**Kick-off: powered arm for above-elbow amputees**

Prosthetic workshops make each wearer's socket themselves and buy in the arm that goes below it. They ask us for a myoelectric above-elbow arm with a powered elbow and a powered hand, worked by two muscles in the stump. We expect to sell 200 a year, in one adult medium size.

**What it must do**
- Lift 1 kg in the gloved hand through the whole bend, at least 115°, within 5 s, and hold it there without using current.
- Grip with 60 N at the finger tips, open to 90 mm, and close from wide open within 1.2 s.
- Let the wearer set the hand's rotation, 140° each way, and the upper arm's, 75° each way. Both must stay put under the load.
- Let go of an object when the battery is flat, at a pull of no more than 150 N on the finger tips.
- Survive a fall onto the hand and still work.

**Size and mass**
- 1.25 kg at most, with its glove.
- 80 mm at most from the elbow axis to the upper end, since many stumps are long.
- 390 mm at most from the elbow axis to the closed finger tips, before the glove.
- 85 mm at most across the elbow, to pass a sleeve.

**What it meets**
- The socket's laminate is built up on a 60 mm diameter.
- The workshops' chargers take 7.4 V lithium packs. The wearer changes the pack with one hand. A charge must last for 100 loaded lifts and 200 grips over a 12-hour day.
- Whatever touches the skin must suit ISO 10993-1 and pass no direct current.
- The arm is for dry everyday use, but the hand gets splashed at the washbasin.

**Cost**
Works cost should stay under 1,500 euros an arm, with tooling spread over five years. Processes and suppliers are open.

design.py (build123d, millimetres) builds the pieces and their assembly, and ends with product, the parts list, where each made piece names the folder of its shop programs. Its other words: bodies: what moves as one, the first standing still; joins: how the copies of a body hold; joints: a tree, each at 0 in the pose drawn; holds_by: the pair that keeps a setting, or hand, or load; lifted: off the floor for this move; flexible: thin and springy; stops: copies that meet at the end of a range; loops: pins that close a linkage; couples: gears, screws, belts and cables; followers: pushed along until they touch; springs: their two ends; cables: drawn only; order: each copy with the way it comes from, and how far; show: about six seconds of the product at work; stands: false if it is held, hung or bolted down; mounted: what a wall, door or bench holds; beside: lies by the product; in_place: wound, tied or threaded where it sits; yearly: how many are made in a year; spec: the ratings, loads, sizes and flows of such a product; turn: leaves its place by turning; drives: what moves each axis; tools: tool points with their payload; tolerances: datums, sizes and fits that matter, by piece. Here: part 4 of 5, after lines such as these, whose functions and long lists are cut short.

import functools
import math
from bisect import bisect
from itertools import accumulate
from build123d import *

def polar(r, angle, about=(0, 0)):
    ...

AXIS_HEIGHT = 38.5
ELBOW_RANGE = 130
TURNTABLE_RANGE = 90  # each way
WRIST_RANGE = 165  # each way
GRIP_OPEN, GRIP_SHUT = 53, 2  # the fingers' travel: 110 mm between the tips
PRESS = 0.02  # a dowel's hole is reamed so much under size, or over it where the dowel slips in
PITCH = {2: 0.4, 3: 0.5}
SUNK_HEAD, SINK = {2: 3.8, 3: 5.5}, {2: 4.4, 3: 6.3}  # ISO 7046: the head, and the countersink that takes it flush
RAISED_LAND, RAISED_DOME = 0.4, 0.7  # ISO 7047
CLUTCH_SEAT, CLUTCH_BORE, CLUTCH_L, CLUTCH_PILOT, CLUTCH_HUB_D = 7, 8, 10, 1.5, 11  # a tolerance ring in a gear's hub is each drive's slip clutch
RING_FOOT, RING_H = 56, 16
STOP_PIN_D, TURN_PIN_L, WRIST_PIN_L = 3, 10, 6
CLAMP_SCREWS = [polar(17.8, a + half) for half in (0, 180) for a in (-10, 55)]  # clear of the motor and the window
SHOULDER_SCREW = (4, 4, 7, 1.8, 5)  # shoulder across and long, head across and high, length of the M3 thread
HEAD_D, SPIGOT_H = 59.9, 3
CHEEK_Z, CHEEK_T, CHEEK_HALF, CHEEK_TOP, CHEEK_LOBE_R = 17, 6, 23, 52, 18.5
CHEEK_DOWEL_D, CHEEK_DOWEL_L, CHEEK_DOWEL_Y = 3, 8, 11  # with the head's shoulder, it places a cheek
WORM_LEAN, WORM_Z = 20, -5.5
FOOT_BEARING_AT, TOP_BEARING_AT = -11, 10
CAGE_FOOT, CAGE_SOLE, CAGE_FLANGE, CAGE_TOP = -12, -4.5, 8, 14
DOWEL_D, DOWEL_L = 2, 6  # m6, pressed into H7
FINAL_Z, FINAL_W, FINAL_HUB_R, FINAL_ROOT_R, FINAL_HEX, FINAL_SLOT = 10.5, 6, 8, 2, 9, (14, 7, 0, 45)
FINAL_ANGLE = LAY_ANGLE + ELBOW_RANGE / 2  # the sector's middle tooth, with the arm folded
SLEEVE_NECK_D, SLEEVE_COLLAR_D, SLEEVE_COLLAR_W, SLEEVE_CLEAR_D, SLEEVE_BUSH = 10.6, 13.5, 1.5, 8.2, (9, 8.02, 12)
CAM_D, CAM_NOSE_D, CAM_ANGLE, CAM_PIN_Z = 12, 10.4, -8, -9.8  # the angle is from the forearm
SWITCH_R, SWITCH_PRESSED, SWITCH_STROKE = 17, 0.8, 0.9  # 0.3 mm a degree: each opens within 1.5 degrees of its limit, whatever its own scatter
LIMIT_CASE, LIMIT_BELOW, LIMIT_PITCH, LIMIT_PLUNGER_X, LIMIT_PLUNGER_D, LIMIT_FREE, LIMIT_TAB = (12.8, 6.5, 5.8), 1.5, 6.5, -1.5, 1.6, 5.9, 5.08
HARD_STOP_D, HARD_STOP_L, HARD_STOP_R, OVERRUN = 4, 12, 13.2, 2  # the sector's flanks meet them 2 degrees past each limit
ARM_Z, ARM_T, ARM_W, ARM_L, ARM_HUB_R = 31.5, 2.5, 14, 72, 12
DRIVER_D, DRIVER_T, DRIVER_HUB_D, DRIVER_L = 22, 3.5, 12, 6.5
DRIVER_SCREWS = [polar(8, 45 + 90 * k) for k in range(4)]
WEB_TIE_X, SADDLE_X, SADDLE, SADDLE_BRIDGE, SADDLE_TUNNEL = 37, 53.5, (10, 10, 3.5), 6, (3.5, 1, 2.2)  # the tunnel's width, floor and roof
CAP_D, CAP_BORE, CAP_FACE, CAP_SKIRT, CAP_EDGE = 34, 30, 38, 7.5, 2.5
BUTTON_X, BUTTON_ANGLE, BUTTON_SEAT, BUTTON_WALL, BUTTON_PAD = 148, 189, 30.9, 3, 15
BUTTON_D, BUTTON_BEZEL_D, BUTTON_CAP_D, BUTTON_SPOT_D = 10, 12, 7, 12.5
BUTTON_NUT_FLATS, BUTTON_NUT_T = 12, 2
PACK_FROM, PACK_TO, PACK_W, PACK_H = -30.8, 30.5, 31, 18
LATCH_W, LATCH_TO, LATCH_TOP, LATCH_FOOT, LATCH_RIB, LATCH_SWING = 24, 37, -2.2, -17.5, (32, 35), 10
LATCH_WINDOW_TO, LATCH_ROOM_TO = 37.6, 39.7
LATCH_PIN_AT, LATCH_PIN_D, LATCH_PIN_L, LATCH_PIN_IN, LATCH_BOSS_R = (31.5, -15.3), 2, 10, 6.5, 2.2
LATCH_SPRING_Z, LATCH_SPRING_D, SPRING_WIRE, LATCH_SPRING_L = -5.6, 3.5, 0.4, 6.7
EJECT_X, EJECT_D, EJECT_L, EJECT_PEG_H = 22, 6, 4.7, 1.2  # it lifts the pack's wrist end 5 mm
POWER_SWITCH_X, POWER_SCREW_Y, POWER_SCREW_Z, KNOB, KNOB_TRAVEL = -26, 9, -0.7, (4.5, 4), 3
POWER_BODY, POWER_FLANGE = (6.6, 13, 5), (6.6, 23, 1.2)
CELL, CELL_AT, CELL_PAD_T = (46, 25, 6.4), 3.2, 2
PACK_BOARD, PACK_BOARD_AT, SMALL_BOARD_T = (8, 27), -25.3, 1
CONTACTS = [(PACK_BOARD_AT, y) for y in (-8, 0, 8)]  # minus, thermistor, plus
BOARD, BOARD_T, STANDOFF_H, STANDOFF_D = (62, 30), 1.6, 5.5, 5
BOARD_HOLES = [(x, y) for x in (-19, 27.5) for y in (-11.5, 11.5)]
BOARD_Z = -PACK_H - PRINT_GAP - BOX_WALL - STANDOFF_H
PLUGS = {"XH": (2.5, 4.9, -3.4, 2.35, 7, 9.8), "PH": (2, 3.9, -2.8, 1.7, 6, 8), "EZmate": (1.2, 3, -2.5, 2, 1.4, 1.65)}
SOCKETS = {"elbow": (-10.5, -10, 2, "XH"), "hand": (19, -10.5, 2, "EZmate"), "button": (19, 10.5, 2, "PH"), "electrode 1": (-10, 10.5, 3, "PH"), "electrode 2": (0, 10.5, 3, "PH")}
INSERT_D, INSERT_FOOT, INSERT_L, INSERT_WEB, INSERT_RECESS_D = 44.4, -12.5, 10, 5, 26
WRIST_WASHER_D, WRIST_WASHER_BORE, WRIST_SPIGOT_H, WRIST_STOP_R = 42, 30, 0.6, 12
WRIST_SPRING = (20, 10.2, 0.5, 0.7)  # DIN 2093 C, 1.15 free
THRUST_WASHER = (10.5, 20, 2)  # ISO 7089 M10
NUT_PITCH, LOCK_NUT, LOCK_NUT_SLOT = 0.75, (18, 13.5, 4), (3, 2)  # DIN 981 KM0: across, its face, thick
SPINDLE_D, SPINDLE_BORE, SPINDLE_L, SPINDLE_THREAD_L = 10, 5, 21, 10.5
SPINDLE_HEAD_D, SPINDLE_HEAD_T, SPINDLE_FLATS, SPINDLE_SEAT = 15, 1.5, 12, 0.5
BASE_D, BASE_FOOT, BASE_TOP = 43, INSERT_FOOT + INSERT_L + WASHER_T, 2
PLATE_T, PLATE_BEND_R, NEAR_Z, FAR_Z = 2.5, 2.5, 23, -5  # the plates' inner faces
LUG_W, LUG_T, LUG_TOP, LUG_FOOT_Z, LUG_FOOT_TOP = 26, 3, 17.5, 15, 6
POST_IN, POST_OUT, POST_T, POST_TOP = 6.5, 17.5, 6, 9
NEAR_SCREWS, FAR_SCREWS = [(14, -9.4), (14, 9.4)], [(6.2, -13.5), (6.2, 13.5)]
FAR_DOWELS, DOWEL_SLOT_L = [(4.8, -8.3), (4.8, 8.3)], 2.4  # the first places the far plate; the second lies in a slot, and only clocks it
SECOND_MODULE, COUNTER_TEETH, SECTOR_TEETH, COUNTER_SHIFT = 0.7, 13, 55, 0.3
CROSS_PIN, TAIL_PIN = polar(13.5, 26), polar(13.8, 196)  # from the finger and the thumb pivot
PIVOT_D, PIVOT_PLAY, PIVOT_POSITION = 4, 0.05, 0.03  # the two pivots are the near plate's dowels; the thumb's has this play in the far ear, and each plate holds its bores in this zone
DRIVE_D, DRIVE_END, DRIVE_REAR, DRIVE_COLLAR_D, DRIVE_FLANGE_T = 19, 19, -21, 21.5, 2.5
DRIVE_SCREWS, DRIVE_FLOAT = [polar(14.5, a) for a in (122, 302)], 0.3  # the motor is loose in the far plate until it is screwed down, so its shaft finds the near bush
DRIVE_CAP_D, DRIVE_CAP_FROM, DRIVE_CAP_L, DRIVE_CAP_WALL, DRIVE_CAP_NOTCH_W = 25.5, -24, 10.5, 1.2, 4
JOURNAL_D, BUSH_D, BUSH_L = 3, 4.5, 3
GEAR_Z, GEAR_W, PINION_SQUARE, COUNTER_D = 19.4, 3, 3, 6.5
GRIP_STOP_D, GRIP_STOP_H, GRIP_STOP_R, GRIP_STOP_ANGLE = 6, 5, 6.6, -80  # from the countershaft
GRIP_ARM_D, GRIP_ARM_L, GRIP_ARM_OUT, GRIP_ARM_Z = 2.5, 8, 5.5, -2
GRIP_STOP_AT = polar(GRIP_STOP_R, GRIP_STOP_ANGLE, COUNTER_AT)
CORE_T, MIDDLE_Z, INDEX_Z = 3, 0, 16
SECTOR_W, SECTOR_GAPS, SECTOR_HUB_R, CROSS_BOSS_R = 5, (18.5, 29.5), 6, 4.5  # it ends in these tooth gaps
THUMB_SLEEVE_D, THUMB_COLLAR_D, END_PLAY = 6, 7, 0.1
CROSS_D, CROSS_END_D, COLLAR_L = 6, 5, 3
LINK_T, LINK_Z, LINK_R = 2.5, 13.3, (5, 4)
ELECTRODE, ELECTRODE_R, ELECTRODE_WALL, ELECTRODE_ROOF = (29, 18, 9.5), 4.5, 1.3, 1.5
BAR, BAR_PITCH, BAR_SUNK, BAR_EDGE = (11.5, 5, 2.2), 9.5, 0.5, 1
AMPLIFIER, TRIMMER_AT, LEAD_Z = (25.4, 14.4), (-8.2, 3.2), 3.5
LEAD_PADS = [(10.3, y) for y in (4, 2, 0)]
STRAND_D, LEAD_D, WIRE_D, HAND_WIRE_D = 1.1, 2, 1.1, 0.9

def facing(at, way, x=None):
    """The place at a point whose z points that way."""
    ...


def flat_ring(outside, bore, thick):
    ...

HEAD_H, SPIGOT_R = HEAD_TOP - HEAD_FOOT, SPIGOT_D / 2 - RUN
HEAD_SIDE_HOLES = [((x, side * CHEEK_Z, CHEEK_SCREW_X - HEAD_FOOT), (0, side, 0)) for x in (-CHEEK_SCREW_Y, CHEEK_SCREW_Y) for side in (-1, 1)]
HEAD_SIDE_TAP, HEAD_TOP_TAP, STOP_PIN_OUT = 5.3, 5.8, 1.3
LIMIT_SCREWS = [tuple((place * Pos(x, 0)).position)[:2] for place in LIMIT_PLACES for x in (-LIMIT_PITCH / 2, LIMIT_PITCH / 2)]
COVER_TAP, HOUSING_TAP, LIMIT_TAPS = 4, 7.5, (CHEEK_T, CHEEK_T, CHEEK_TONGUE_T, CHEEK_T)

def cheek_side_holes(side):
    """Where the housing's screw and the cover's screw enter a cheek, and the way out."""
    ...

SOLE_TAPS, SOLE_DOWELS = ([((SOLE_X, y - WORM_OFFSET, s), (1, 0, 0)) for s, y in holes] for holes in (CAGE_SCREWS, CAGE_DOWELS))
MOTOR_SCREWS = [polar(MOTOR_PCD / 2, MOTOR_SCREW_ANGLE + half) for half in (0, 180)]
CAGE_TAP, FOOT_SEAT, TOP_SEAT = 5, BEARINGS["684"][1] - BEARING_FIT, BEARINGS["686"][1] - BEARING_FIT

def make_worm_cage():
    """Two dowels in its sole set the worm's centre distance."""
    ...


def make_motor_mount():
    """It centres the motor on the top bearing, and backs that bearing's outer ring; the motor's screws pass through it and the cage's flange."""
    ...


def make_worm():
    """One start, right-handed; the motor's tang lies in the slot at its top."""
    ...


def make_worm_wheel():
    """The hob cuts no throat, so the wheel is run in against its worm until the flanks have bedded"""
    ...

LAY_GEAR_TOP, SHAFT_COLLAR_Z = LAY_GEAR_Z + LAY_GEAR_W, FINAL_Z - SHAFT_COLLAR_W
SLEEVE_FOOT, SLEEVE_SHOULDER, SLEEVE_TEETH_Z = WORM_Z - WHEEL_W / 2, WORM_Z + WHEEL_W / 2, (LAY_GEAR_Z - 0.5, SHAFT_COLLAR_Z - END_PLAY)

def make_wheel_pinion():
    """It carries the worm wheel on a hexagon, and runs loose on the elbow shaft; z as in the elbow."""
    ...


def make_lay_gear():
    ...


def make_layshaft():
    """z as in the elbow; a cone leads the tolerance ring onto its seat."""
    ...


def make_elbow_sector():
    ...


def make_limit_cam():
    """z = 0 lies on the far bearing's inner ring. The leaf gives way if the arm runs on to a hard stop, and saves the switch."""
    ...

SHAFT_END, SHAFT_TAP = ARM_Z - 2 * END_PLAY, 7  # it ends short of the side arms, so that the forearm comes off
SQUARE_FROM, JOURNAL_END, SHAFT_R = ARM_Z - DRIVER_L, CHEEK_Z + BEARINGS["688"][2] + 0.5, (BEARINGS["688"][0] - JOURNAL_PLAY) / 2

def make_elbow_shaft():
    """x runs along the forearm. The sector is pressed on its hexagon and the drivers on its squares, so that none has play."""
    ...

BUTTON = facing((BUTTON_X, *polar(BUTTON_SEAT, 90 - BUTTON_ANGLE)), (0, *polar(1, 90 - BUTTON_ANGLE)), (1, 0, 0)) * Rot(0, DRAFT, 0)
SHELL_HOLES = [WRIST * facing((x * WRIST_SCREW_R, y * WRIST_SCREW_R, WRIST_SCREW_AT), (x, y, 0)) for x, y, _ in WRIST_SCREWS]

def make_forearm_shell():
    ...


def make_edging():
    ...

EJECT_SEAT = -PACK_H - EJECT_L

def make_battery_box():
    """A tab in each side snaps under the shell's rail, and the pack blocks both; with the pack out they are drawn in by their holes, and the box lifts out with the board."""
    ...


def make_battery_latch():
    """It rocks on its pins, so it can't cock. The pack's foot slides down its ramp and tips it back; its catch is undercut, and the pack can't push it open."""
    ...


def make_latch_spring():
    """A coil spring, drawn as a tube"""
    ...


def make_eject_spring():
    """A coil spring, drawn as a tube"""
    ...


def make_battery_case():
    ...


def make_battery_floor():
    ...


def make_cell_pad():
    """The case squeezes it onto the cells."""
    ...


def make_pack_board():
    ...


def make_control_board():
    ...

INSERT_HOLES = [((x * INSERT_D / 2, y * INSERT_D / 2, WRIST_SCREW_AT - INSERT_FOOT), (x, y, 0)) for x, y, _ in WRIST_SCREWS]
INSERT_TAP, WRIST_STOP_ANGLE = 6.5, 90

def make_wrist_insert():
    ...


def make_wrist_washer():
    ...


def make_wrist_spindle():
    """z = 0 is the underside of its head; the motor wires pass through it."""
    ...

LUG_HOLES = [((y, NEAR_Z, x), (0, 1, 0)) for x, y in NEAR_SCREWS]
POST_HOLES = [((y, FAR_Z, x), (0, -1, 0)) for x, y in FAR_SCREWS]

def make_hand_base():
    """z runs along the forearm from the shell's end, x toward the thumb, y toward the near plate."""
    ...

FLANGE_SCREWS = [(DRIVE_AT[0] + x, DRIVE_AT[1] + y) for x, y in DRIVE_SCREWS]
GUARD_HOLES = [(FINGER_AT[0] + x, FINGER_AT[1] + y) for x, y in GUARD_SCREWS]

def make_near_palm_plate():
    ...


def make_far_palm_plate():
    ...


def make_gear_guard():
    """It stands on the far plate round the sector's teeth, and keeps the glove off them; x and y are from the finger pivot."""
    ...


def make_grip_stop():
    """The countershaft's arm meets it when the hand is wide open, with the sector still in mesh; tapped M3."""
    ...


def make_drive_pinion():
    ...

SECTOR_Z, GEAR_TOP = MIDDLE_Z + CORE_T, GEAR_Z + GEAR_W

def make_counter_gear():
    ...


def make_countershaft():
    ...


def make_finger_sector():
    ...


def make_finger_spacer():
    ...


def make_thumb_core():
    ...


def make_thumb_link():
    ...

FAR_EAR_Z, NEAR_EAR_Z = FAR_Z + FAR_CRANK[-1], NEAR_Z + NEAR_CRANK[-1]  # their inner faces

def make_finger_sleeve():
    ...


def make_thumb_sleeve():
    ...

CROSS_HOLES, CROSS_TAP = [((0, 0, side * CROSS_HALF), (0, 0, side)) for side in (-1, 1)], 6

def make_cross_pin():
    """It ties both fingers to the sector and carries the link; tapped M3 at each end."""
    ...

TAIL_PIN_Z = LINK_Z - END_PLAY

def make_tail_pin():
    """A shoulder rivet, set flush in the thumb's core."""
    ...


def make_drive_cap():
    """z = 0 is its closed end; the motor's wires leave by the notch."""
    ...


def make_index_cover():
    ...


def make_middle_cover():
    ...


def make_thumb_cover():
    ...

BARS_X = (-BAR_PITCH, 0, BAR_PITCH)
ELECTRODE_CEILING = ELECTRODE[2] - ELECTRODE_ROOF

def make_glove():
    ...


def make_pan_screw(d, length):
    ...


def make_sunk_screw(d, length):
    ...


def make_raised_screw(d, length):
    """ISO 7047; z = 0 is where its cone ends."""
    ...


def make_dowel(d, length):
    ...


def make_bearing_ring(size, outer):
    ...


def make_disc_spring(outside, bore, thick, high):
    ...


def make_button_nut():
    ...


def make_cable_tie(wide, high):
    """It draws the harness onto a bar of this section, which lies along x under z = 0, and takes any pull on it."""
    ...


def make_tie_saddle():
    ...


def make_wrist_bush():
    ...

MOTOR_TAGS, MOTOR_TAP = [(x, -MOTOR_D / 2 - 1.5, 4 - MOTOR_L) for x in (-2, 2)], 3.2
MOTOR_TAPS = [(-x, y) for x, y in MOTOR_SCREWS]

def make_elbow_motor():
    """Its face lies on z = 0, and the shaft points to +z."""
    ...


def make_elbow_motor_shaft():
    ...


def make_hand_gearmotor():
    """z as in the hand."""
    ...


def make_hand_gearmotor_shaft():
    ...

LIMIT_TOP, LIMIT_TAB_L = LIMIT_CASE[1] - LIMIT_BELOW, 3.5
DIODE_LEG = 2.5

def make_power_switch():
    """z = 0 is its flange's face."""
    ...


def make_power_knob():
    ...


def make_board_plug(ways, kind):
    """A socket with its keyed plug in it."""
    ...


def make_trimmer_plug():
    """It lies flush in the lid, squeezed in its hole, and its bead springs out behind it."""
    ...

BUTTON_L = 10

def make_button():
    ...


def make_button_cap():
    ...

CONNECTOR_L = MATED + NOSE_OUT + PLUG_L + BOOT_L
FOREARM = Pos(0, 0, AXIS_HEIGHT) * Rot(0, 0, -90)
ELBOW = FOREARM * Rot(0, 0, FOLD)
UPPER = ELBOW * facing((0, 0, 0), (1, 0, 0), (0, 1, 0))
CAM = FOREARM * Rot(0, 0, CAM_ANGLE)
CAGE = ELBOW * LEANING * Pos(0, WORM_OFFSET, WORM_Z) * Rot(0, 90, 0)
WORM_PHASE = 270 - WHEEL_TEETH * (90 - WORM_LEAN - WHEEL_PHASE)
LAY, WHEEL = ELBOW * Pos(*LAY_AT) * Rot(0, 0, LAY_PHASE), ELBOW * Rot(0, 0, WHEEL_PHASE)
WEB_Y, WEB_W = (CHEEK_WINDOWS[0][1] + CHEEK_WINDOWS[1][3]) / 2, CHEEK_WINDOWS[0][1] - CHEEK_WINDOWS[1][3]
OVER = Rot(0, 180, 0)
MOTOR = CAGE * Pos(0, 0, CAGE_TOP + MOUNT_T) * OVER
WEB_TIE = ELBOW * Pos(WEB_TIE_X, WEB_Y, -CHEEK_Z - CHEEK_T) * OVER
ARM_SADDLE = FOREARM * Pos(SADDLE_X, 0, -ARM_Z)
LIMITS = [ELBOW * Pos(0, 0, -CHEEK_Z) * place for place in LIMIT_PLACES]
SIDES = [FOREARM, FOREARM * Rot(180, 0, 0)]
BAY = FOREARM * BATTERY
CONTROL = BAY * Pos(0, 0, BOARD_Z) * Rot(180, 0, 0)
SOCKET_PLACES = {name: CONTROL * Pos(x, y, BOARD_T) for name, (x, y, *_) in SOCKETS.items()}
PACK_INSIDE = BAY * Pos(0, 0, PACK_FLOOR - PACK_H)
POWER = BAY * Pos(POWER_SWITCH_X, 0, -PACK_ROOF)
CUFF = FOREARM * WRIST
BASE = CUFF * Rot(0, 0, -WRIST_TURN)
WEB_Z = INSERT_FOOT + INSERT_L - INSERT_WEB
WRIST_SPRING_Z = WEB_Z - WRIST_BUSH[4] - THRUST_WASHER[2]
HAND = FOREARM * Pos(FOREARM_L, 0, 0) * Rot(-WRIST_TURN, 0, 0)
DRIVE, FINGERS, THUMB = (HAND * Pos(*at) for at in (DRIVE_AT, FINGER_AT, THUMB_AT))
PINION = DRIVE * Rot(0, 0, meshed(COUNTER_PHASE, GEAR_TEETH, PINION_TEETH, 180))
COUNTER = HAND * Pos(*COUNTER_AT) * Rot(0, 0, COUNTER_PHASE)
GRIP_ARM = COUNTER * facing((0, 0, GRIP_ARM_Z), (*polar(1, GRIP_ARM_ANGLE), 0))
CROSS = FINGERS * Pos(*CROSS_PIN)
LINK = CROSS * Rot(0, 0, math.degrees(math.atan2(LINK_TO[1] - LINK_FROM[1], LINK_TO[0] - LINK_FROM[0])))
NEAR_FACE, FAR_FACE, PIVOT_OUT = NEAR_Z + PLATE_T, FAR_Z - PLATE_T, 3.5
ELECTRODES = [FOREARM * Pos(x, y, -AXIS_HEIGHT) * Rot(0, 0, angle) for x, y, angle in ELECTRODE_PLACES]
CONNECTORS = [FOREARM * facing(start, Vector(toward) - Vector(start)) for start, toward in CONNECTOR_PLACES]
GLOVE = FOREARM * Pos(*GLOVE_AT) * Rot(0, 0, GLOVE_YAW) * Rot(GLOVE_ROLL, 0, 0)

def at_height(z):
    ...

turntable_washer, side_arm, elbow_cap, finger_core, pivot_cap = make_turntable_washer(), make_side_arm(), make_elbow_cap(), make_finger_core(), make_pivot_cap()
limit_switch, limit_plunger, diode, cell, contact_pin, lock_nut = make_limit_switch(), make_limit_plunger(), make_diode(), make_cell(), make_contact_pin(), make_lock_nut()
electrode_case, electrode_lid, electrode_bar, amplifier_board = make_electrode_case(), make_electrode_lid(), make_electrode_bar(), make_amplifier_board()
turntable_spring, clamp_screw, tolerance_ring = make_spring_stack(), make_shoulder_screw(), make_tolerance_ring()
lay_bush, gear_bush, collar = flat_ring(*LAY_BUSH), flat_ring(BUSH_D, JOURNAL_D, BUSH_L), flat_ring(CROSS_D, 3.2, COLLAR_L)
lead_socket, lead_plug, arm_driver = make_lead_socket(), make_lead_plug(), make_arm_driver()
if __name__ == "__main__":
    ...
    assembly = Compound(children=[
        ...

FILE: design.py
        *[place * Pos(0, -pressed) * limit_plunger for place, pressed in zip(LIMITS, (SWITCH_PRESSED, 0))],  # Limit plunger
        *[place * Pos(0, -LIMIT_BELOW - LIMIT_TAB_L - DIODE_LEG, LIMIT_CASE[2] / 2) * diode for place in LIMITS],  # Limit diode
        *[ELBOW * Pos(x, y, LIMIT_CASE[2] - CHEEK_Z) * make_pan_screw(2, 8) for x, y in LIMIT_SCREWS],  # Limit screw
        CAGE * make_worm_cage(),  # Worm cage-1
        CAGE * at_height(FOOT_BEARING_AT) * make_bearing_ring("684", True),  # Foot bearing outer-1
        CAGE * at_height(FOOT_BEARING_AT) * make_bearing_ring("684", False),  # Foot bearing inner-1
        CAGE * at_height(TOP_BEARING_AT) * make_bearing_ring("686", True),  # Top bearing outer-1
        CAGE * at_height(TOP_BEARING_AT) * make_bearing_ring("686", False),  # Top bearing inner-1
        CAGE * Rot(0, 0, WORM_PHASE) * make_worm(),  # Worm-1
        CAGE * at_height(CAGE_TOP) * make_motor_mount(),  # Motor mount-1
        MOTOR * make_elbow_motor(),  # Elbow motor-1
        MOTOR * Rot(0, 0, -WORM_PHASE) * make_elbow_motor_shaft(),  # Elbow motor shaft-1
        *[CAGE * Pos(x, y, CAGE_FLANGE) * OVER * make_pan_screw(2, 12) for x, y in MOTOR_SCREWS],  # Motor screw
        WHEEL * at_height(WORM_Z) * make_worm_wheel(),  # Worm wheel-1
        WHEEL * make_wheel_pinion(),  # Wheel pinion-1
        WHEEL * at_height(SLEEVE_FOOT) * flat_ring(SLEEVE_BUSH[0] + 2 * PRESS, *SLEEVE_BUSH[1:]),  # Wheel bush-1
        LAY * at_height(LAY_GEAR_TOP) * make_lay_gear(),  # Lay gear-1
        LAY * at_height(LAY_GEAR_TOP - CLUTCH_PILOT - CLUTCH_L) * tolerance_ring,  # Tolerance ring-1
        COUNTER * at_height(GEAR_TOP - CLUTCH_PILOT - CLUTCH_L) * tolerance_ring,  # Grip ring-1
        LAY * make_layshaft(),  # Layshaft-1
        ELBOW * Rot(0, 0, FINAL_ANGLE) * at_height(FINAL_Z) * make_elbow_sector(),  # Elbow sector-1
        FOREARM * make_elbow_shaft(),  # Elbow shaft-1
        CAM * at_height(-CHEEK_Z) * make_limit_cam(),  # Limit cam-1
        CAM * facing((0, -CAM_D / 2, CAM_PIN_Z), (0, 1, 0)) * make_dowel(DOWEL_D, CAM_D),  # Cam pin-1
        *[side * at_height(SQUARE_FROM) * arm_driver for side in SIDES],  # Arm driver
        *[side * at_height(ARM_Z) * side_arm for side in SIDES],  # Side arm
        *[side * Pos(x, y, ARM_Z + ARM_T) * make_sunk_screw(3, 6) for side in SIDES for x, y in DRIVER_SCREWS],  # Arm screw
        WEB_TIE * make_cable_tie(WEB_W, CHEEK_T),  # Cable tie-1
        ARM_SADDLE * make_tie_saddle(),  # Tie saddle-1
        ARM_SADDLE * at_height(SADDLE[2]) * make_cable_tie(SADDLE_BRIDGE, SADDLE[2] - SADDLE_TUNNEL[2]),  # Arm tie-1
        *[side * at_height(ARM_Z + ARM_T) * elbow_cap for side in SIDES],  # Elbow cap
        *[side * at_height(CAP_FACE) * make_sunk_screw(3, 12) for side in SIDES],  # Cap screw
        FOREARM * make_forearm_shell(),  # Forearm shell-1
        FOREARM * make_edging(),  # Edging-1
        FOREARM * BUTTON * make_button(),  # Mode button-1
        FOREARM * BUTTON * make_button_cap(),  # Mode button cap-1
        FOREARM * BUTTON * at_height(-BUTTON_WALL) * OVER * make_button_nut(),  # Button nut-1
        BAY * make_battery_box(),  # Battery box-1
        BAY * make_battery_latch(),  # Battery latch-1
        BAY * facing((LATCH_ROOM_TO - LATCH_SPRING_L, 0, LATCH_SPRING_Z), (1, 0, 0)) * make_latch_spring(),  # Latch spring-1
        BAY * Pos(EJECT_X, 0, EJECT_SEAT) * make_eject_spring(),  # Eject spring-1
        *[BAY * facing((LATCH_PIN_AT[0], side * LATCH_PIN_IN, LATCH_PIN_AT[1]), (0, side, 0)) * make_dowel(LATCH_PIN_D, LATCH_PIN_L) for side in (1, -1)],  # Latch pin
        CONTROL * make_control_board(),  # Control board-1
        *[CONTROL * Pos(x, y, BOARD_T) * make_pan_screw(2.2, 6.5) for x, y in BOARD_HOLES],  # Board screw
        *[BAY * Pos(x, y, BOARD_Z) * contact_pin for x, y in CONTACTS],  # Contact pin
        SOCKET_PLACES["elbow"] * make_board_plug(*SOCKETS["elbow"][2:]),  # Elbow plug-1
        SOCKET_PLACES["hand"] * make_board_plug(*SOCKETS["hand"][2:]),  # Hand plug-1
        SOCKET_PLACES["button"] * make_board_plug(*SOCKETS["button"][2:]),  # Two-way plug-1
        *[SOCKET_PLACES[name] * make_board_plug(*SOCKETS[name][2:]) for name in ("electrode 1", "electrode 2")],  # Three-way plug
        BAY * make_battery_case(),  # Battery case-1
        BAY * at_height(-PACK_H) * make_battery_floor(),  # Battery floor-1
        PACK_INSIDE * Pos(PACK_BOARD_AT, 0) * make_pack_board(),  # Pack board-1
        *[PACK_INSIDE * Pos(CELL_AT, 0, k * CELL[2]) * cell for k in range(2)],  # Cell
        PACK_INSIDE * Pos(CELL_AT, 0, 2 * CELL[2]) * make_cell_pad(),  # Cell pad-1
        POWER * make_power_switch(),  # Power switch-1
        POWER * Pos(0, -KNOB_TRAVEL / 2) * make_power_knob(),  # Power knob-1
        *[BAY * Pos(POWER_SWITCH_X, y, POWER_SCREW_Z) * make_sunk_screw(2, 4) for y in (-POWER_SCREW_Y, POWER_SCREW_Y)],  # Switch screw
        CUFF * at_height(INSERT_FOOT) * make_wrist_insert(),  # Wrist insert-1
        *[FOREARM * hole * make_raised_screw(3, 8) for hole in SHELL_HOLES],  # Wrist screw
        CUFF * at_height(WEB_Z) * make_wrist_bush(),  # Wrist bush-1
        CUFF * at_height(INSERT_FOOT + INSERT_L) * make_wrist_washer(),  # Wrist washer-1
        BASE * make_hand_base(),  # Hand base-1
        BASE * Pos(*polar(WRIST_STOP_R, WRIST_STOP_ANGLE), BASE_TOP - WRIST_PIN_L) * make_dowel(STOP_PIN_D, WRIST_PIN_L),  # Wrist stop-1
        BASE * at_height(SPINDLE_SEAT) * Rot(0, 0, 90) * make_wrist_spindle(),  # Wrist spindle-1
        BASE * at_height(WRIST_SPRING_Z) * flat_ring(THRUST_WASHER[1], THRUST_WASHER[0], THRUST_WASHER[2]),  # Thrust washer-1
        BASE * at_height(WRIST_SPRING_Z) * OVER * make_disc_spring(*WRIST_SPRING),  # Wrist spring-1
        BASE * at_height(WRIST_SPRING_Z - WRIST_SPRING[3]) * OVER * lock_nut,  # Lock nut-1
        BASE * at_height(WRIST_SPRING_Z - WRIST_SPRING[3] - 2 * LOCK_NUT[2]) * lock_nut,  # Lock nut-2
        HAND * at_height(NEAR_Z) * make_near_palm_plate(),  # Near palm plate-1
        HAND * at_height(FAR_FACE) * make_far_palm_plate(),  # Far palm plate-1
        *[HAND * Pos(x, y, NEAR_FACE) * make_sunk_screw(3, 6) for x, y in NEAR_SCREWS],  # Near plate screw
        *[HAND * Pos(x, y, FAR_FACE) * OVER * make_sunk_screw(3, 8) for x, y in FAR_SCREWS],  # Far plate screw
        *[HAND * Pos(x, y, FAR_FACE) * make_dowel(DOWEL_D, DOWEL_L) for x, y in FAR_DOWELS],  # Far plate dowel
        FINGERS * at_height(FAR_Z) * make_gear_guard(),  # Gear guard-1
        *[HAND * Pos(x, y, FAR_FACE) * OVER * make_pan_screw(2.2, 6.5) for x, y in GUARD_HOLES],  # Guard screw
        *[place * at_height(z) * gear_bush for place, z in ((COUNTER, FAR_FACE), (COUNTER, NEAR_FACE - BUSH_L), (DRIVE, NEAR_FACE - BUSH_L))],  # Gear bush
        DRIVE * make_hand_gearmotor(),  # Hand gearmotor-1
        PINION * make_hand_gearmotor_shaft(),  # Hand gearmotor shaft-1
        *[DRIVE * Pos(x, y, FAR_FACE - DRIVE_FLANGE_T) * OVER * make_pan_screw(2, 5) for x, y in DRIVE_SCREWS],  # Flange screw
        DRIVE * at_height(DRIVE_CAP_FROM) * make_drive_cap(),  # Drive cap-1
        PINION * at_height(GEAR_Z) * make_drive_pinion(),  # Drive pinion-1
        COUNTER * make_countershaft(),  # Countershaft-1
        COUNTER * at_height(GEAR_TOP) * make_counter_gear(),  # Counter gear-1
        GRIP_ARM * at_height(GRIP_ARM_OUT - GRIP_ARM_L) * make_dowel(GRIP_ARM_D, GRIP_ARM_L),  # Grip arm-1
        HAND * Pos(*GRIP_STOP_AT, FAR_Z) * make_grip_stop(),  # Grip stop-1
        HAND * Pos(*GRIP_STOP_AT, FAR_FACE) * OVER * make_sunk_screw(3, 6),  # Grip stop screw-1
        FINGERS * at_height(FAR_FACE - PIVOT_OUT) * make_dowel(PIVOT_D, 40),  # Finger pivot-1
        FINGERS * make_finger_sleeve(),  # Finger sleeve-1
        *[FINGERS * at_height(z) * finger_core for z in (MIDDLE_Z, INDEX_Z)],  # Finger core
        FINGERS * at_height(MIDDLE_Z + CORE_T / 2) * make_middle_cover(),  # Middle cover-1
        FINGERS * at_height(INDEX_Z + CORE_T / 2) * make_index_cover(),  # Index cover-1
        FINGERS * at_height(SECTOR_Z) * make_finger_sector(),  # Finger sector-1
        FINGERS * at_height(SECTOR_Z + SECTOR_W) * make_finger_spacer(),  # Finger spacer-1
        CROSS * at_height((MIDDLE_Z + INDEX_Z + CORE_T) / 2) * make_cross_pin(),  # Cross pin-1
        *[CROSS * at_height(z) * collar for z in (MIDDLE_Z - COLLAR_L, INDEX_Z + CORE_T)],  # Finger collar
        *[CROSS * place * make_pan_screw(3, 8) for place in (at_height(MIDDLE_Z - COLLAR_L) * OVER, at_height(INDEX_Z + CORE_T + COLLAR_L))],  # Finger screw
        LINK * at_height(LINK_Z) * make_thumb_link(),  # Thumb link-1
        THUMB * at_height(NEAR_EAR_Z + PLATE_T + PIVOT_OUT - 20) * make_dowel(PIVOT_D, 20),  # Thumb pivot-1
        THUMB * make_thumb_sleeve(),  # Thumb sleeve-1
        THUMB * at_height(INDEX_Z) * make_thumb_core(),  # Thumb core-1
        THUMB * at_height(INDEX_Z + CORE_T / 2) * make_thumb_cover(),  # Thumb cover-1
        THUMB * Pos(*TAIL_PIN, TAIL_PIN_Z) * make_tail_pin(),  # Tail pin-1
        *[place * pivot_cap for place in (FINGERS * at_height(NEAR_FACE), FINGERS * at_height(FAR_FACE) * OVER, THUMB * at_height(NEAR_EAR_Z + PLATE_T))],  # Pivot cap
        *[place * electrode_case for place in ELECTRODES],  # Electrode case
        *[place * electrode_lid for place in ELECTRODES],  # Electrode lid
        *[place * Pos(TRIMMER_AT[0], -TRIMMER_AT[1]) * make_trimmer_plug() for place in ELECTRODES],  # Trimmer plug
        *[place * Pos(x, 0, ELECTRODE[2] - BAR_SUNK) * Rot(0, 0, 90) * electrode_bar for place in ELECTRODES for x in BARS_X],  # Electrode bar
        *[place * at_height(ELECTRODE_CEILING) * Rot(180, 0, 0) * amplifier_board for place in ELECTRODES],  # Amplifier board
        *[place * lead_socket for place in CONNECTORS],  # Lead socket
        *[place * lead_plug for place in CONNECTORS],  # Lead plug
        GLOVE * make_glove(),  # Glove-1
    ])


# ---------------------------------------------------------------- product
def spot(place, x=0, y=0, z=0):
    return [round(v, 3) for v in (place * Pos(x, y, z)).position]


def way(place, x=0, y=0, z=1):
    return [round(v, 5) for v in (place * Pos(x, y, z)).position - place.position]


def copies(name, *numbers):
    return [f"{name}-{k}" for k in numbers]


def made(name, material, finish, **more):
    return {name: {"folder": name.lower().replace(" ", "_"), "material": material, "finish": finish, **more}}


def thread(d, start, end, male=False, pitch=None):
    return {"male": male, "d": d, "pitch": pitch or PITCH[d], "from": list(start), "to": list(end)}


def taps(d, holes, deep):
    """The threads of holes given as (mouth, way out)."""
    return [thread(d, mouth, tuple(Vector(mouth) - Vector(out) * deep)) for mouth, out in holes]


def upright(points, z):
    return [((x, y, z), (0, 0, 1)) for x, y in points]


def sunk_screw(d, length, raised=False):
    kind, start, end = ("raised countersunk cross-head screw ISO 7047", SUNK_HEAD[d], length - RAISED_LAND) if raised else ("countersunk cross-head screw ISO 7046", SINK[d], length)
    return {"bought": f"{kind} M{d} x {length}, A2", "material": "stainless steel 304", "finish": "stainless steel", "threads": [thread(d, (0, 0, (d - start) / 2), (0, 0, -end), True)]}


def hard_dowel(d, length):
    return {"bought": f"hardened dowel pin ISO 8734 A, {d} x {length}", "material": "bearing steel 100Cr6", "finish": "steel"}


def cheek_threads(side):
    housing, cover = cheek_side_holes(side)
    return taps(3, [housing], HOUSING_TAP) + taps(2, [cover], COVER_TAP) + ([thread(2, (*at, 0), (*at, -deep)) for at, deep in zip(LIMIT_SCREWS, LIMIT_TAPS)] if side < 0 else [])


def put(names, place, x=0, y=0, z=1, travel=30):
    return {"put": [names] if isinstance(names, str) else names, "from": way(place, x, y, z), "travel": travel}


def first(*names):
    return {"put": list(names)}


def cable(d, finish, *stretches):
    """A cable through stretches of (body, place, points)."""
    points = [(name, Vector(*spot(place, *p))) for name, place, *run in stretches for p in run]
    ways = [(points[min(k + 1, len(points) - 1)][1] - p).normalized() + (p - points[max(k - 1, 0)][1]).normalized() if 0 < k < len(points) - 1
            else points[min(k + 1, len(points) - 1)][1] - points[max(k - 1, 0)][1] for k, (_, p) in enumerate(points)]
    return {"d": d, "finish": finish, "through": [[name, list(p), [round(v, 3) for v in w.normalized()]] for (name, p), w in zip(points, ways)]}


def to_socket(name, across=0):
    """A cable's last stretch: a loop that lets the battery box lift out, and down into its plug on the control board."""
    x, y, _, kind = SOCKETS[name]
    top, deep, on = BOARD_T + PLUGS[kind][-1], BOARD_T + 13 + 2.2 * list(SOCKETS).index(name), -1 if x > 0 else 1
    loop = [(x + on * along, side * y, deep + across / 2) for along, side in ((0, -0.7), (22, -0.7), (30, 0.1), (22, 0.9), (8, 1))]
    return "forearm", CONTROL, *loop, (x + across * PLUGS[kind][0] / 2, y, top + 2), (x + across * PLUGS[kind][0] / 2, y, top)


def over_elbow(d, lane, r, z):
    """One of the harness's four, side by side in its lane: out through the far cheek, under the web's tie, in a loop round the elbow's axis that
    opens and closes like a clock spring, out under the far cap, and along the side arm to its tie. It never leaves the covers."""
    web, arm, saddle = -CHEEK_Z - CHEEK_T - d / 2, d / 2 + END_PLAY - ARM_Z, SADDLE[2] + d / 2 - ARM_Z
    window = [(38 + lane, -12, 3 - CHEEK_Z), (38 + lane, -12, web + 1), (WEB_TIE_X + 8 + lane, -7, web - 1.2)]
    tie = [(WEB_TIE_X + dx, WEB_Y + lane, web) for dx in (4, -4)]
    return (("upper arm", ELBOW, *window, *tie, (15, 2 + lane, web), *((*polar(r, a), z) for a in (60, 105, 150))),
            ("forearm", FOREARM, *((*polar(r + 0.5, a), z) for a in (-115, -70)), (13, -3 - lane, -27.5), (18, -3 - lane, arm), (SADDLE_X - 14, -lane, arm), *((SADDLE_X + dx, -lane, saddle) for dx in (-4, 4)), (80, -4 - lane, -22), (98, -14 - lane, -10)))


def switch_tab(k, side):
    up = -1 if k else 1
    return "upper arm", LIMITS[k], *((side * LIMIT_TAB, -LIMIT_BELOW - 2, LIMIT_CASE[2] / 2 + up * z) for z in (4, 0.6))


def backward(stretch):
    return (*stretch[:2], *stretch[:1:-1])


def strand(k, run, across):
    """One of the three strands of an electrode's flat lead."""
    z, points = STRAND_D / 2 - AXIS_HEIGHT, [Vector(*p) for p in run]
    sides = [Vector(0, 0, 1).cross(b - a).normalized() * across for a, b in zip([points[0], *points], [*points[1:], points[-1]])]
    lead = [tuple(p + side + Vector(0, 0, z)) for p, side in zip(points, sides)]
    case = [(ELECTRODE[0] / 2 + out, across, h) for out, h in ((-2, LEAD_Z + 0.3), (1, LEAD_Z))]
    x, y = LEAD_PADS[round(across / STRAND_D) + 1]
    return cable(STRAND_D, "grey plastic", ("socket", ELECTRODES[k], (x, -y, ELECTRODE_CEILING - SMALL_BOARD_T), *case), ("socket", FOREARM, *lead), ("socket", CONNECTORS[1 - k], (across, 0, CONNECTOR_L + 4), (across, 0, CONNECTOR_L)))

LEAD_RUNS = [[(35, 81.5, 0.5), (50, 76.5, 0), (68.5, 73.5, 0), (79.5, 75.5, 0), (88, 84, 0), (103, 91, 4), (113, 86, 15), (111, 77, 25)],
             [(28, 98, 0.5), (46, 95.5, 0), (56, 100, 0), (54.5, 113, 0), (52, 128, 0), (57, 143, 0), (71, 150, 0), (85.5, 149, 0), (99.5, 143, 0), (111, 139, 2), (104, 133, 5), (90.5, 127, 6),
              (82.5, 117, 6), (75.5, 105.5, 6), (73, 96.5, 7), (82, 92.5, 12), (100, 97, 26)]]
ALUMINIUM, SHEET_ALUMINIUM, STAINLESS, GEAR_STEEL = "aluminium 6061-T6", "aluminium 5052-H32", "stainless steel 304", "alloy steel 42CrMo4"
TAN, TAN_PLASTIC, SKIN, COVER_GREY = "#c48a62 paint", "#c48a62 plastic", "#dca677 rubber", "smoke grey clear"
ELBOW_MOTOR = "coreless motor 22 x 34, 7.4 V, 1 ohm, 7600 rpm free, 15 mN m at 1.7 A, tang shaft"
HAND_MOTOR = "coreless gear motor 19 mm with a back-drive lock for 1.5 N m, 7.4 V, 64:1, 125 rpm free, 0.65 N m at 1.6 A, square shaft"
MICROSWITCH = "pin-plunger microswitch D2F, 3 A, solder tabs"
SLIDE_SWITCH = "slide switch SPDT 3 A 30 V, flange 23 x 6.6, tapped M2"
PUSH_BUTTON = "push button M10 x 0.75, momentary, 1 A 24 V"
PAN = lambda d, length: {"bought": f"ISO7045 M{d}x{length}"}
PIN = lambda d, length: {"bought": f"ISO2338 {d}x{length}"}
FINGER_RATIO = -SECTOR_TEETH / COUNTER_TEETH
BOARD_PLUGS = ["Elbow plug-1", "Hand plug-1", "Two-way plug-1", *copies("Three-way plug", 1, 2)]
PALM_DATUM = (30, -10)  # on the flat of both palm plates
LATCH_PIVOT = BAY * Pos(LATCH_PIN_AT[0], 0, LATCH_PIN_AT[1])

product = {
    "name": "Myoelectric above-elbow arm prosthesis",
    "yearly": 200,
    "pieces": {
        **made("Socket ring", ALUMINIUM, "aluminium"),
        **made("Turntable washer", "acetal (POM)", "white plastic"),
        **made("Turntable clamp", ALUMINIUM, "aluminium"),
        **made("Top plate", SHEET_ALUMINIUM, "aluminium"),
        **made("Frame head", ALUMINIUM, "aluminium", threads=taps(3, HEAD_SIDE_HOLES, HEAD_SIDE_TAP) + taps(3, upright(CLAMP_SCREWS, HEAD_H + SPIGOT_H), HEAD_TOP_TAP)),
        **made("Elbow housing", ALUMINIUM, "aluminium"),
        **made("Rear cover", "PA12", TAN),
        **made("Near cheek", ALUMINIUM, "aluminium", threads=cheek_threads(1)),
        **made("Far cheek", ALUMINIUM, "aluminium", threads=cheek_threads(-1)),
        **made("Worm cage", ALUMINIUM, "aluminium", threads=taps(3, SOLE_TAPS, CAGE_TAP)),
        **made("Motor mount", ALUMINIUM, "aluminium"),
        **made("Worm", GEAR_STEEL, "steel"),
        **made("Worm wheel", "phosphor bronze", "bronze"),
        **made("Wheel pinion", "case-hardening steel 16MnCr5", "blackened steel"),
        **made("Lay gear", GEAR_STEEL, "blackened steel"),
        **made("Layshaft", GEAR_STEEL, "blackened steel"),
        **made("Elbow sector", GEAR_STEEL, "blackened steel"),
        **made("Limit cam", "acetal (POM)", "white plastic"),
        **made("Elbow shaft", GEAR_STEEL, "blackened steel", threads=taps(3, [((0, 0, side * SHAFT_END), (0, 0, side)) for side in (-1, 1)], SHAFT_TAP)),
        **made("Arm driver", GEAR_STEEL, "blackened steel", threads=taps(3, upright(DRIVER_SCREWS, DRIVER_L), DRIVER_T)),
        **made("Side arm", STAINLESS, "stainless steel"),
        **made("Elbow cap", "ABS", TAN_PLASTIC),
        **made("Forearm shell", "ABS", TAN_PLASTIC),
        **made("Edging", "TPU", "#4a2c22 plastic"),
        **made("Battery box", "PA12", TAN),
        **made("Battery latch", "PA12", TAN),
        **made("Latch spring", STAINLESS, "stainless steel"),
        **made("Eject spring", STAINLESS, "stainless steel"),
        **made("Battery case", "PA12", TAN),
        **made("Battery floor", "PA12", TAN),
        **made("Cell pad", "foam", "black foam"),
        **made("Pack board", "FR4", "green"),
        **made("Control board", "FR4", "green"),
        **made("Wrist insert", ALUMINIUM, "aluminium", threads=taps(3, INSERT_HOLES, INSERT_TAP)),
        **made("Wrist washer", "acetal (POM)", "white plastic"),
        **made("Wrist spindle", "stainless steel 303", "stainless steel", threads=[thread(SPINDLE_D, (0, 0, -SPINDLE_L), (0, 0, SPINDLE_THREAD_L - SPINDLE_L), True, NUT_PITCH)]),
        **made("Hand base", ALUMINIUM, "aluminium", threads=taps(3, LUG_HOLES, LUG_T) + taps(3, POST_HOLES, POST_T)),
        **made("Near palm plate", SHEET_ALUMINIUM, "aluminium"),
        **made("Far palm plate", "steel S355MC", "zinc steel", threads=taps(2, upright(FLANGE_SCREWS, PLATE_T), PLATE_T)),
        **made("Gear guard", "PA12", "black plastic"),
        **made("Grip stop", GEAR_STEEL, "blackened steel", threads=taps(3, upright([(0, 0)], GRIP_STOP_H), GRIP_STOP_H)),
        **made("Drive cap", "ABS", "grey plastic"),
        **made("Drive pinion", GEAR_STEEL, "blackened steel"),
        **made("Countershaft", GEAR_STEEL, "blackened steel"),
        **made("Counter gear", GEAR_STEEL, "blackened steel"),
        **made("Finger sector", GEAR_STEEL, "blackened steel"),
        **made("Finger spacer", "acetal (POM)", "black plastic"),
        **made("Finger sleeve", "brass C360", "brass"),
        **made("Thumb sleeve", "brass C360", "brass"),
        **made("Finger core", ALUMINIUM, "aluminium"),
        **made("Thumb core", ALUMINIUM, "aluminium"),
        **made("Index cover", "silicone", COVER_GREY),
        **made("Middle cover", "silicone", COVER_GREY),
        **made("Thumb cover", "silicone", COVER_GREY),
        **made("Cross pin", GEAR_STEEL, "blackened steel", threads=taps(3, CROSS_HOLES, CROSS_TAP)),
        **made("Thumb link", "steel C45", "blackened steel"),
        **made("Tail pin", STAINLESS, "stainless steel", set=True),
        **made("Pivot cap", "ABS", "grey plastic"),
        **made("Electrode case", "resin", TAN),
        **made("Electrode lid", "resin", TAN),
        **made("Electrode bar", "stainless steel 316", "stainless steel"),
        **made("Amplifier board", "FR4", "green"),
        **made("Glove", "silicone", SKIN),
        "Turntable spring": {"bought": "stack of 5 disc springs DIN 2093 A, 8 x 4.2 x 0.4, laid alternately, 3 free, 198 N at 2.3", "material": "spring steel", "finish": "blackened steel", "flexible": True},
        "Clamp screw": {"bought": "low-head shoulder screw, shoulder 4 x 4, M3 x 5, hexagon socket, A2", "material": STAINLESS, "finish": "stainless steel", "threads": [thread(3, (0, 0, 0), (0, 0, -SHOULDER_SCREW[4]), True)]},
        "Tolerance ring": {"bought": "tolerance ring 7 x 8 x 10, torque limiter, slips at 2.8 N m", "material": "stainless spring steel 301", "finish": "stainless steel", "grams": 0.4},
        "Grip ring": {"bought": "tolerance ring 7 x 8 x 10, torque limiter, slips at 2.3 N m within 10%", "material": "stainless spring steel 301", "finish": "stainless steel", "grams": 0.4},
        "Wrist spring": {"bought": "disc spring DIN 2093 C, 20 x 10.2 x 0.5, 254 N", "material": "spring steel", "finish": "blackened steel", "flexible": True},
        "Thrust washer": {"bought": "ISO7089 M10"},
        "Lock nut": {"bought": "slotted lock nut DIN 981 KM0, M10x0.75", "material": "steel C45", "finish": "steel", "threads": [thread(SPINDLE_D, (0, 0, 0), (0, 0, LOCK_NUT[2]), pitch=NUT_PITCH)]},
        "Button nut": {"bought": "panel nut M10x0.75, 12 across flats, 2 thick", "material": "brass C360", "finish": "nickel", "threads": [thread(BUTTON_D, (0, 0, 0), (0, 0, BUTTON_NUT_T), pitch=NUT_PITCH)]},
        **{name: {"bought": "nylon cable tie, 2.5 wide and 100 long", "material": "PA6", "finish": "black plastic"} for name in ("Cable tie", "Arm tie")},
        "Tie saddle": {"bought": "cable tie mount 10 x 10, for bonding", "material": "PA6", "finish": "black plastic"},
        "Trimmer plug": {"bought": "flush silicone sealing plug for a 3 mm hole", "material": "silicone", "finish": "grey rubber"},
        "Wheel bush": {"bought": "polymer plain bearing 8 x 9 x 12", "material": "acetal (POM)", "finish": "dark grey plastic"},
        "Lay bush": {"bought": "wrapped composite bush 5 x 7 x 5", "material": "phosphor bronze", "finish": "bronze", "grams": 0.7},
        "Wrist bush": {"bought": "flanged polymer plain bearing 10 x 12 x 6, flange 18", "material": "acetal (POM)", "finish": "dark grey plastic"},
        "Gear bush": {"bought": "wrapped composite bush 3 x 4.5 x 3", "material": "phosphor bronze", "finish": "bronze", "grams": 0.2},
        "Finger collar": {"bought": "aluminium round spacer M3 x 3, plain, outside 6", "material": ALUMINIUM, "finish": "aluminium"},
        **{f"{name} bearing {ring}": {"bought": f"BEARING {size}"} for name, size in (("Elbow", 688), ("Top", 686), ("Foot", 684)) for ring in ("outer", "inner")},
        "Turntable stop": hard_dowel(STOP_PIN_D, TURN_PIN_L), "Wrist stop": hard_dowel(STOP_PIN_D, WRIST_PIN_L), "Hard stop": hard_dowel(HARD_STOP_D, HARD_STOP_L),
        "Grip arm": hard_dowel(GRIP_ARM_D, GRIP_ARM_L), "Finger pivot": hard_dowel(PIVOT_D, 40), "Thumb pivot": hard_dowel(PIVOT_D, 20), "Latch pin": PIN(LATCH_PIN_D, LATCH_PIN_L),
        "Cheek dowel": PIN(CHEEK_DOWEL_D, CHEEK_DOWEL_L), "Cage dowel": PIN(DOWEL_D, DOWEL_L), "Cam pin": PIN(DOWEL_D, CAM_D), "Far plate dowel": PIN(DOWEL_D, DOWEL_L),
        # every machine screw is set in medium thread locker; the caps' and the wrist's, which bear on ABS, have a dry locking patch instead
        "Cheek screw": PAN(3, 8), "Finger screw": PAN(3, 8), "Motor screw": PAN(2, 12), "Cover screw": PAN(2, 8), "Limit screw": PAN(2, 8), "Flange screw": PAN(2, 5),
        "Wrist screw": sunk_screw(3, 8, raised=True), "Housing screw": sunk_screw(3, 6, raised=True), "Grip stop screw": sunk_screw(3, 6), "Arm screw": sunk_screw(3, 6),
        "Cage screw": sunk_screw(3, 10), "Cap screw": sunk_screw(3, 12), "Near plate screw": sunk_screw(3, 6), "Far plate screw": sunk_screw(3, 8), "Switch screw": sunk_screw(2, 4),
        "Board screw": {"bought": "TAPPING 2.2x6.5"}, "Guard screw": {"bought": "TAPPING 2.2x6.5"},
        "Elbow motor": {"bought": ELBOW_MOTOR, "material": "mild steel S235", "finish": "zinc steel", "grams": 60, "threads": taps(2, upright(MOTOR_TAPS, 0), MOTOR_TAP)},
        "Elbow motor shaft": {"bought": ELBOW_MOTOR, "material": "steel C45", "finish": "steel", "grams": 0.7},
        "Hand gearmotor": {"bought": HAND_MOTOR, "material": STAINLESS, "finish": "stainless steel", "grams": 62},
        "Hand gearmotor shaft": {"bought": HAND_MOTOR, "material": "steel C45", "finish": "steel", "grams": 1.1},
        "Limit switch": {"bought": MICROSWITCH, "material": "PBT-GF30", "finish": "black plastic", "grams": 0.6},
        "Limit plunger": {"bought": MICROSWITCH, "material": "acetal (POM)", "finish": "red plastic", "grams": 0.01},
        "Limit diode": {"bought": "Schottky diode SB340S, 3 A 40 V, DO-15", "material": "bakelite", "finish": "black plastic", "grams": 0.4},
        "Power switch": {"bought": SLIDE_SWITCH, "material": "mild steel S235", "finish": "zinc steel", "grams": 1.5, "threads": taps(2, upright([(0, -POWER_SCREW_Y), (0, POWER_SCREW_Y)], 0), POWER_FLANGE[2])},
        "Power knob": {"bought": SLIDE_SWITCH, "material": "PA6", "finish": "black plastic", "grams": 0.2},
        "Mode button": {"bought": PUSH_BUTTON, "material": "brass C360", "finish": "chrome", "grams": 4, "threads": [thread(BUTTON_D, (0, 0, 0), (0, 0, -BUTTON_L), True, NUT_PITCH)]},
        "Mode button cap": {"bought": PUSH_BUTTON, "material": "brass C360", "finish": "chrome", "grams": 0.5},
        "Cell": {"bought": "lithium-polymer cell 3.7 V 750 mAh 5 C, 46 x 25 x 6.4, with protection circuit", "material": ALUMINIUM, "finish": "aluminium", "grams": 15},
        "Contact pin": {"bought": "spring-loaded contact pin 3 A, 9 mm free, 1.5 mm stroke", "material": "brass C360", "finish": "gold", "grams": 0.2},
        "Elbow plug": {"bought": "JST XH 2-way socket and plug, 3 A", "material": "PA6", "finish": "white plastic", "grams": 0.5},
        "Hand plug": {"bought": "Molex Pico-EZmate 2-way socket and plug, 3 A", "material": "PA6", "finish": "black plastic", "grams": 0.05},
        "Two-way plug": {"bought": "JST PH 2-way socket and plug, 2 A", "material": "PA6", "finish": "white plastic", "grams": 0.3},
        "Three-way plug": {"bought": "JST PH 3-way socket and plug, 2 A", "material": "PA6", "finish": "white plastic", "grams": 0.4},
        "Lead socket": {"bought": "inline socket, 3 poles, keyed, moulded on its lead", "material": "PVC", "finish": "white plastic", "grams": 1},
        "Lead plug": {"bought": "inline plug, 3 poles, keyed, moulded on its lead", "material": "PVC", "finish": "white plastic", "grams": 1},
    },
    "bodies": {
        "socket": ["Socket ring-1"],  # with the electrodes and their connectors, which the wearer's socket holds; that socket is made to measure and not drawn
        "upper arm": [*copies("Turntable washer", 1, 2), "Turntable clamp-1", *copies("Turntable spring", 1, 2, 3, 4), *copies("Clamp screw", 1, 2, 3, 4), "Top plate-1", "Turntable stop-1", "Frame head-1", "Elbow housing-1",
                      *copies("Housing screw", 1, 2), "Rear cover-1", *copies("Cover screw", 1, 2), "Near cheek-1", "Far cheek-1", *copies("Cheek screw", 1, 2, 3, 4), *copies("Cheek dowel", 1, 2), *copies("Cage screw", 1, 2),
                      *copies("Cage dowel", 1, 2), *copies("Lay bush", 1, 2), *copies("Hard stop", 1, 2), *copies("Elbow bearing outer", 1, 2), *copies("Limit switch", 1, 2), *copies("Limit diode", 1, 2),
                      *copies("Limit screw", 1, 2, 3, 4), "Worm cage-1", "Foot bearing outer-1", "Top bearing outer-1", "Motor mount-1", "Elbow motor-1", *copies("Motor screw", 1, 2), "Cable tie-1"],
        "worm": ["Worm-1", "Elbow motor shaft-1", "Foot bearing inner-1", "Top bearing inner-1"],
        "wheel": ["Worm wheel-1", "Wheel pinion-1", "Wheel bush-1"],
        "layshaft": ["Layshaft-1", "Lay gear-1", "Tolerance ring-1"],
        "flexion plunger": ["Limit plunger-1"],
        "extension plunger": ["Limit plunger-2"],
        "forearm": ["Elbow shaft-1", *copies("Elbow bearing inner", 1, 2), "Elbow sector-1", "Limit cam-1", "Cam pin-1", *copies("Arm driver", 1, 2), *copies("Side arm", 1, 2), *copies("Arm screw", *range(1, 9)),
                    "Tie saddle-1", "Arm tie-1", *copies("Elbow cap", 1, 2), *copies("Cap screw", 1, 2), "Forearm shell-1", "Edging-1", "Mode button-1", "Button nut-1", "Battery box-1", "Latch spring-1", "Eject spring-1",
                    *copies("Latch pin", 1, 2), "Control board-1", *copies("Board screw", 1, 2, 3, 4), *copies("Contact pin", 1, 2, 3), *BOARD_PLUGS, "Battery case-1", "Battery floor-1", "Pack board-1",
                    *copies("Cell", 1, 2), "Cell pad-1", "Power switch-1", *copies("Switch screw", 1, 2), "Wrist insert-1", *copies("Wrist screw", 1, 2, 3, 4), "Wrist bush-1", "Wrist washer-1"],
        "latch": ["Battery latch-1"],
        "power knob": ["Power knob-1"],
        "button cap": ["Mode button cap-1"],
        "hand": ["Hand base-1", "Wrist stop-1", "Wrist spindle-1", "Thrust washer-1", "Wrist spring-1", *copies("Lock nut", 1, 2), "Near palm plate-1", "Far palm plate-1", *copies("Near plate screw", 1, 2),
                 *copies("Far plate screw", 1, 2), *copies("Gear bush", 1, 2, 3), "Hand gearmotor-1", *copies("Flange screw", 1, 2), "Drive cap-1", "Finger pivot-1", "Thumb pivot-1", *copies("Pivot cap", 1, 2, 3),
                 "Grip stop-1", "Grip stop screw-1", *copies("Far plate dowel", 1, 2), "Gear guard-1", *copies("Guard screw", 1, 2)],
        "pinion": ["Hand gearmotor shaft-1", "Drive pinion-1"],
        "countershaft": ["Countershaft-1", "Counter gear-1", "Grip ring-1", "Grip arm-1"],
        "fingers": ["Finger sleeve-1", *copies("Finger core", 1, 2), "Middle cover-1", "Index cover-1", "Finger sector-1", "Finger spacer-1", "Cross pin-1", *copies("Finger collar", 1, 2), *copies("Finger screw", 1, 2)],
        "link": ["Thumb link-1"],
        "thumb": ["Thumb sleeve-1", "Thumb core-1", "Thumb cover-1", "Tail pin-1"],
    },
    "joins": [
        *([a, b, "press"] for a, b in (
            ("Turntable stop-1", "Frame head-1"), ("Hard stop-1", "Near cheek-1"), ("Hard stop-2", "Near cheek-1"), ("Elbow bearing outer-1", "Near cheek-1"), ("Elbow bearing outer-2", "Far cheek-1"),
            ("Foot bearing outer-1", "Worm cage-1"), ("Top bearing outer-1", "Worm cage-1"), ("Worm wheel-1", "Wheel pinion-1"), ("Wheel bush-1", "Wheel pinion-1"), ("Lay bush-1", "Near cheek-1"), ("Lay bush-2", "Far cheek-1"),
            ("Tolerance ring-1", "Lay gear-1"), ("Tolerance ring-1", "Layshaft-1"), ("Grip ring-1", "Counter gear-1"), ("Grip ring-1", "Countershaft-1"),
            *((part, "Elbow shaft-1") for part in ("Elbow sector-1", "Cam pin-1", *copies("Arm driver", 1, 2))), *((dowel, "Frame head-1") for dowel in copies("Cheek dowel", 1, 2)),
            *((dowel, "Worm cage-1") for dowel in copies("Cage dowel", 1, 2)), *((dowel, "Hand base-1") for dowel in copies("Far plate dowel", 1, 2)),
            ("Wrist bush-1", "Wrist insert-1"), ("Wrist stop-1", "Hand base-1"), ("Gear bush-1", "Far palm plate-1"), ("Gear bush-2", "Near palm plate-1"),
            ("Gear bush-3", "Near palm plate-1"), ("Grip arm-1", "Countershaft-1"), ("Finger pivot-1", "Far palm plate-1"), ("Thumb pivot-1", "Near palm plate-1"),
            ("Finger sleeve-1", "Finger sector-1"), ("Cross pin-1", "Finger sector-1"), ("Thumb sleeve-1", "Thumb core-1"))),
        *([a, b, "glue"] for a, b in (  # epoxy; polyurethane adhesive under the edging
            ("Side arm-1", "Forearm shell-1"), ("Side arm-2", "Forearm shell-1"), ("Edging-1", "Forearm shell-1"), ("Latch pin-1", "Battery box-1"), ("Latch pin-2", "Battery box-1"),
            ("Tie saddle-1", "Side arm-2"), ("Eject spring-1", "Battery box-1"),
            ("Battery floor-1", "Battery case-1"), ("Pack board-1", "Battery floor-1"), ("Pivot cap-1", "Near palm plate-1"), ("Pivot cap-2", "Far palm plate-1"), ("Pivot cap-3", "Near palm plate-1"))),
        *([ring, shaft, "glue"] for ring, shaft in (  # retaining compound of medium strength, which a puller parts
            ("Elbow bearing inner-1", "Elbow shaft-1"), ("Elbow bearing inner-2", "Elbow shaft-1"), ("Foot bearing inner-1", "Worm-1"), ("Top bearing inner-1", "Worm-1"))),
        ["Drive cap-1", "Hand gearmotor-1", "glue"],  # silicone adhesive, which lets go when the motor is changed
        # transfer tape; the top plate peels off
        *([a, b, "glue"] for a, b in (("Top plate-1", "Turntable clamp-1"), ("Cell-1", "Battery floor-1"), ("Cell-2", "Cell-1"), ("Cell pad-1", "Cell-2"))),
        # the epoxy also seals the bars' stems, holds the lead in its slot, and pots the board up to the trimmer's rotor; not drawn
        *([f"{inside}-{k}", f"Electrode case-{k}", "glue"] for k in (1, 2) for inside in ("Electrode lid", "Amplifier board")),
        ["Battery box-1", "Forearm shell-1", "snap"], ["Tail pin-1", "Thumb core-1", "stake"], ["Cable tie-1", "Far cheek-1", "tie"], ["Arm tie-1", "Tie saddle-1", "tie"],
        *([f"Trimmer plug-{k}", f"Electrode lid-{k}", "press"] for k in (1, 2)),
        *([f"Limit diode-{k}", f"Limit switch-{k}", "solder"] for k in (1, 2)),
        *([part, "Control board-1", "solder"] for part in (*copies("Contact pin", 1, 2, 3), *BOARD_PLUGS)),
        *([f"Electrode bar-{k + 1}", f"Amplifier board-{k // 3 + 1}", "solder"] for k in range(6)),  # the stems are tinned with acid flux, and washed, before they are fitted
        *([f"Lead plug-{k}", f"Lead socket-{k}", "press"] for k in (1, 2)),  # held by its contacts' springs, and pulled by hand
        ["Middle cover-1", "Finger core-1", "overmould"], ["Index cover-1", "Finger core-2", "overmould"], ["Thumb cover-1", "Thumb core-1", "overmould"],
    ],
    "joints": [
        {"name": "turntable", "type": "hinge", "on": "socket", "moves": "upper arm", "at": spot(UPPER, z=RING_FOOT), "axis": way(UPPER), "range": [-TURNTABLE_RANGE, TURNTABLE_RANGE],
         "holds_by": ["Turntable washer-2", "Socket ring-1"], "lifted": True},
        {"name": "elbow", "type": "hinge", "on": "upper arm", "moves": "forearm", "at": spot(ELBOW), "axis": way(ELBOW), "range": [-ELBOW_RANGE, 0]},
        {"name": "layshaft", "type": "hinge", "on": "upper arm", "moves": "layshaft", "at": spot(LAY), "axis": way(ELBOW)},
        {"name": "wheel", "type": "hinge", "on": "upper arm", "moves": "wheel", "at": spot(WHEEL), "axis": way(ELBOW)},
        {"name": "worm", "type": "hinge", "on": "upper arm", "moves": "worm", "at": spot(CAGE), "axis": way(CAGE)},
        *({"name": f"{end} limit", "type": "slide", "on": "upper arm", "moves": f"{end} plunger", "at": spot(place, LIMIT_PLUNGER_X, LIMIT_TOP, LIMIT_CASE[2] / 2), "axis": way(place, 0, -1, 0),
           "range": [-pressed, SWITCH_STROKE - pressed]} for end, place, pressed in zip(("flexion", "extension"), LIMITS, (SWITCH_PRESSED, 0))),
        {"name": "latch", "type": "hinge", "on": "forearm", "moves": "latch", "at": spot(LATCH_PIVOT), "axis": way(BAY, 0, 1, 0), "range": [0, LATCH_SWING]},
        {"name": "power", "type": "slide", "on": "forearm", "moves": "power knob", "at": spot(POWER), "axis": way(POWER, 0, 1, 0), "range": [0, KNOB_TRAVEL], "holds_by": ["Power knob-1", "Power switch-1"]},
        {"name": "mode", "type": "slide", "on": "forearm", "moves": "button cap", "at": spot(FOREARM * BUTTON), "axis": way(FOREARM * BUTTON, 0, 0, -1), "range": [0, 1]},
        {"name": "wrist", "type": "hinge", "on": "forearm", "moves": "hand", "at": spot(CUFF), "axis": way(CUFF), "range": [-WRIST_RANGE, WRIST_RANGE], "holds_by": ["Wrist washer-1", "Hand base-1"], "lifted": True},
        {"name": "grip", "type": "hinge", "on": "hand", "moves": "fingers", "at": spot(FINGERS, z=SECTOR_Z), "axis": way(HAND), "range": [-GRIP_OPEN, GRIP_SHUT]},
        {"name": "countershaft", "type": "hinge", "on": "hand", "moves": "countershaft", "at": spot(COUNTER, z=SECTOR_Z), "axis": way(HAND)},
        {"name": "pinion", "type": "hinge", "on": "hand", "moves": "pinion", "at": spot(DRIVE, z=GEAR_Z), "axis": way(HAND)},
        {"name": "link", "type": "hinge", "on": "fingers", "moves": "link", "at": spot(CROSS, z=LINK_Z + LINK_T / 2), "axis": way(HAND)},
        {"name": "thumb", "type": "hinge", "on": "hand", "moves": "thumb", "at": spot(THUMB, z=INDEX_Z), "axis": way(HAND)},
    ],
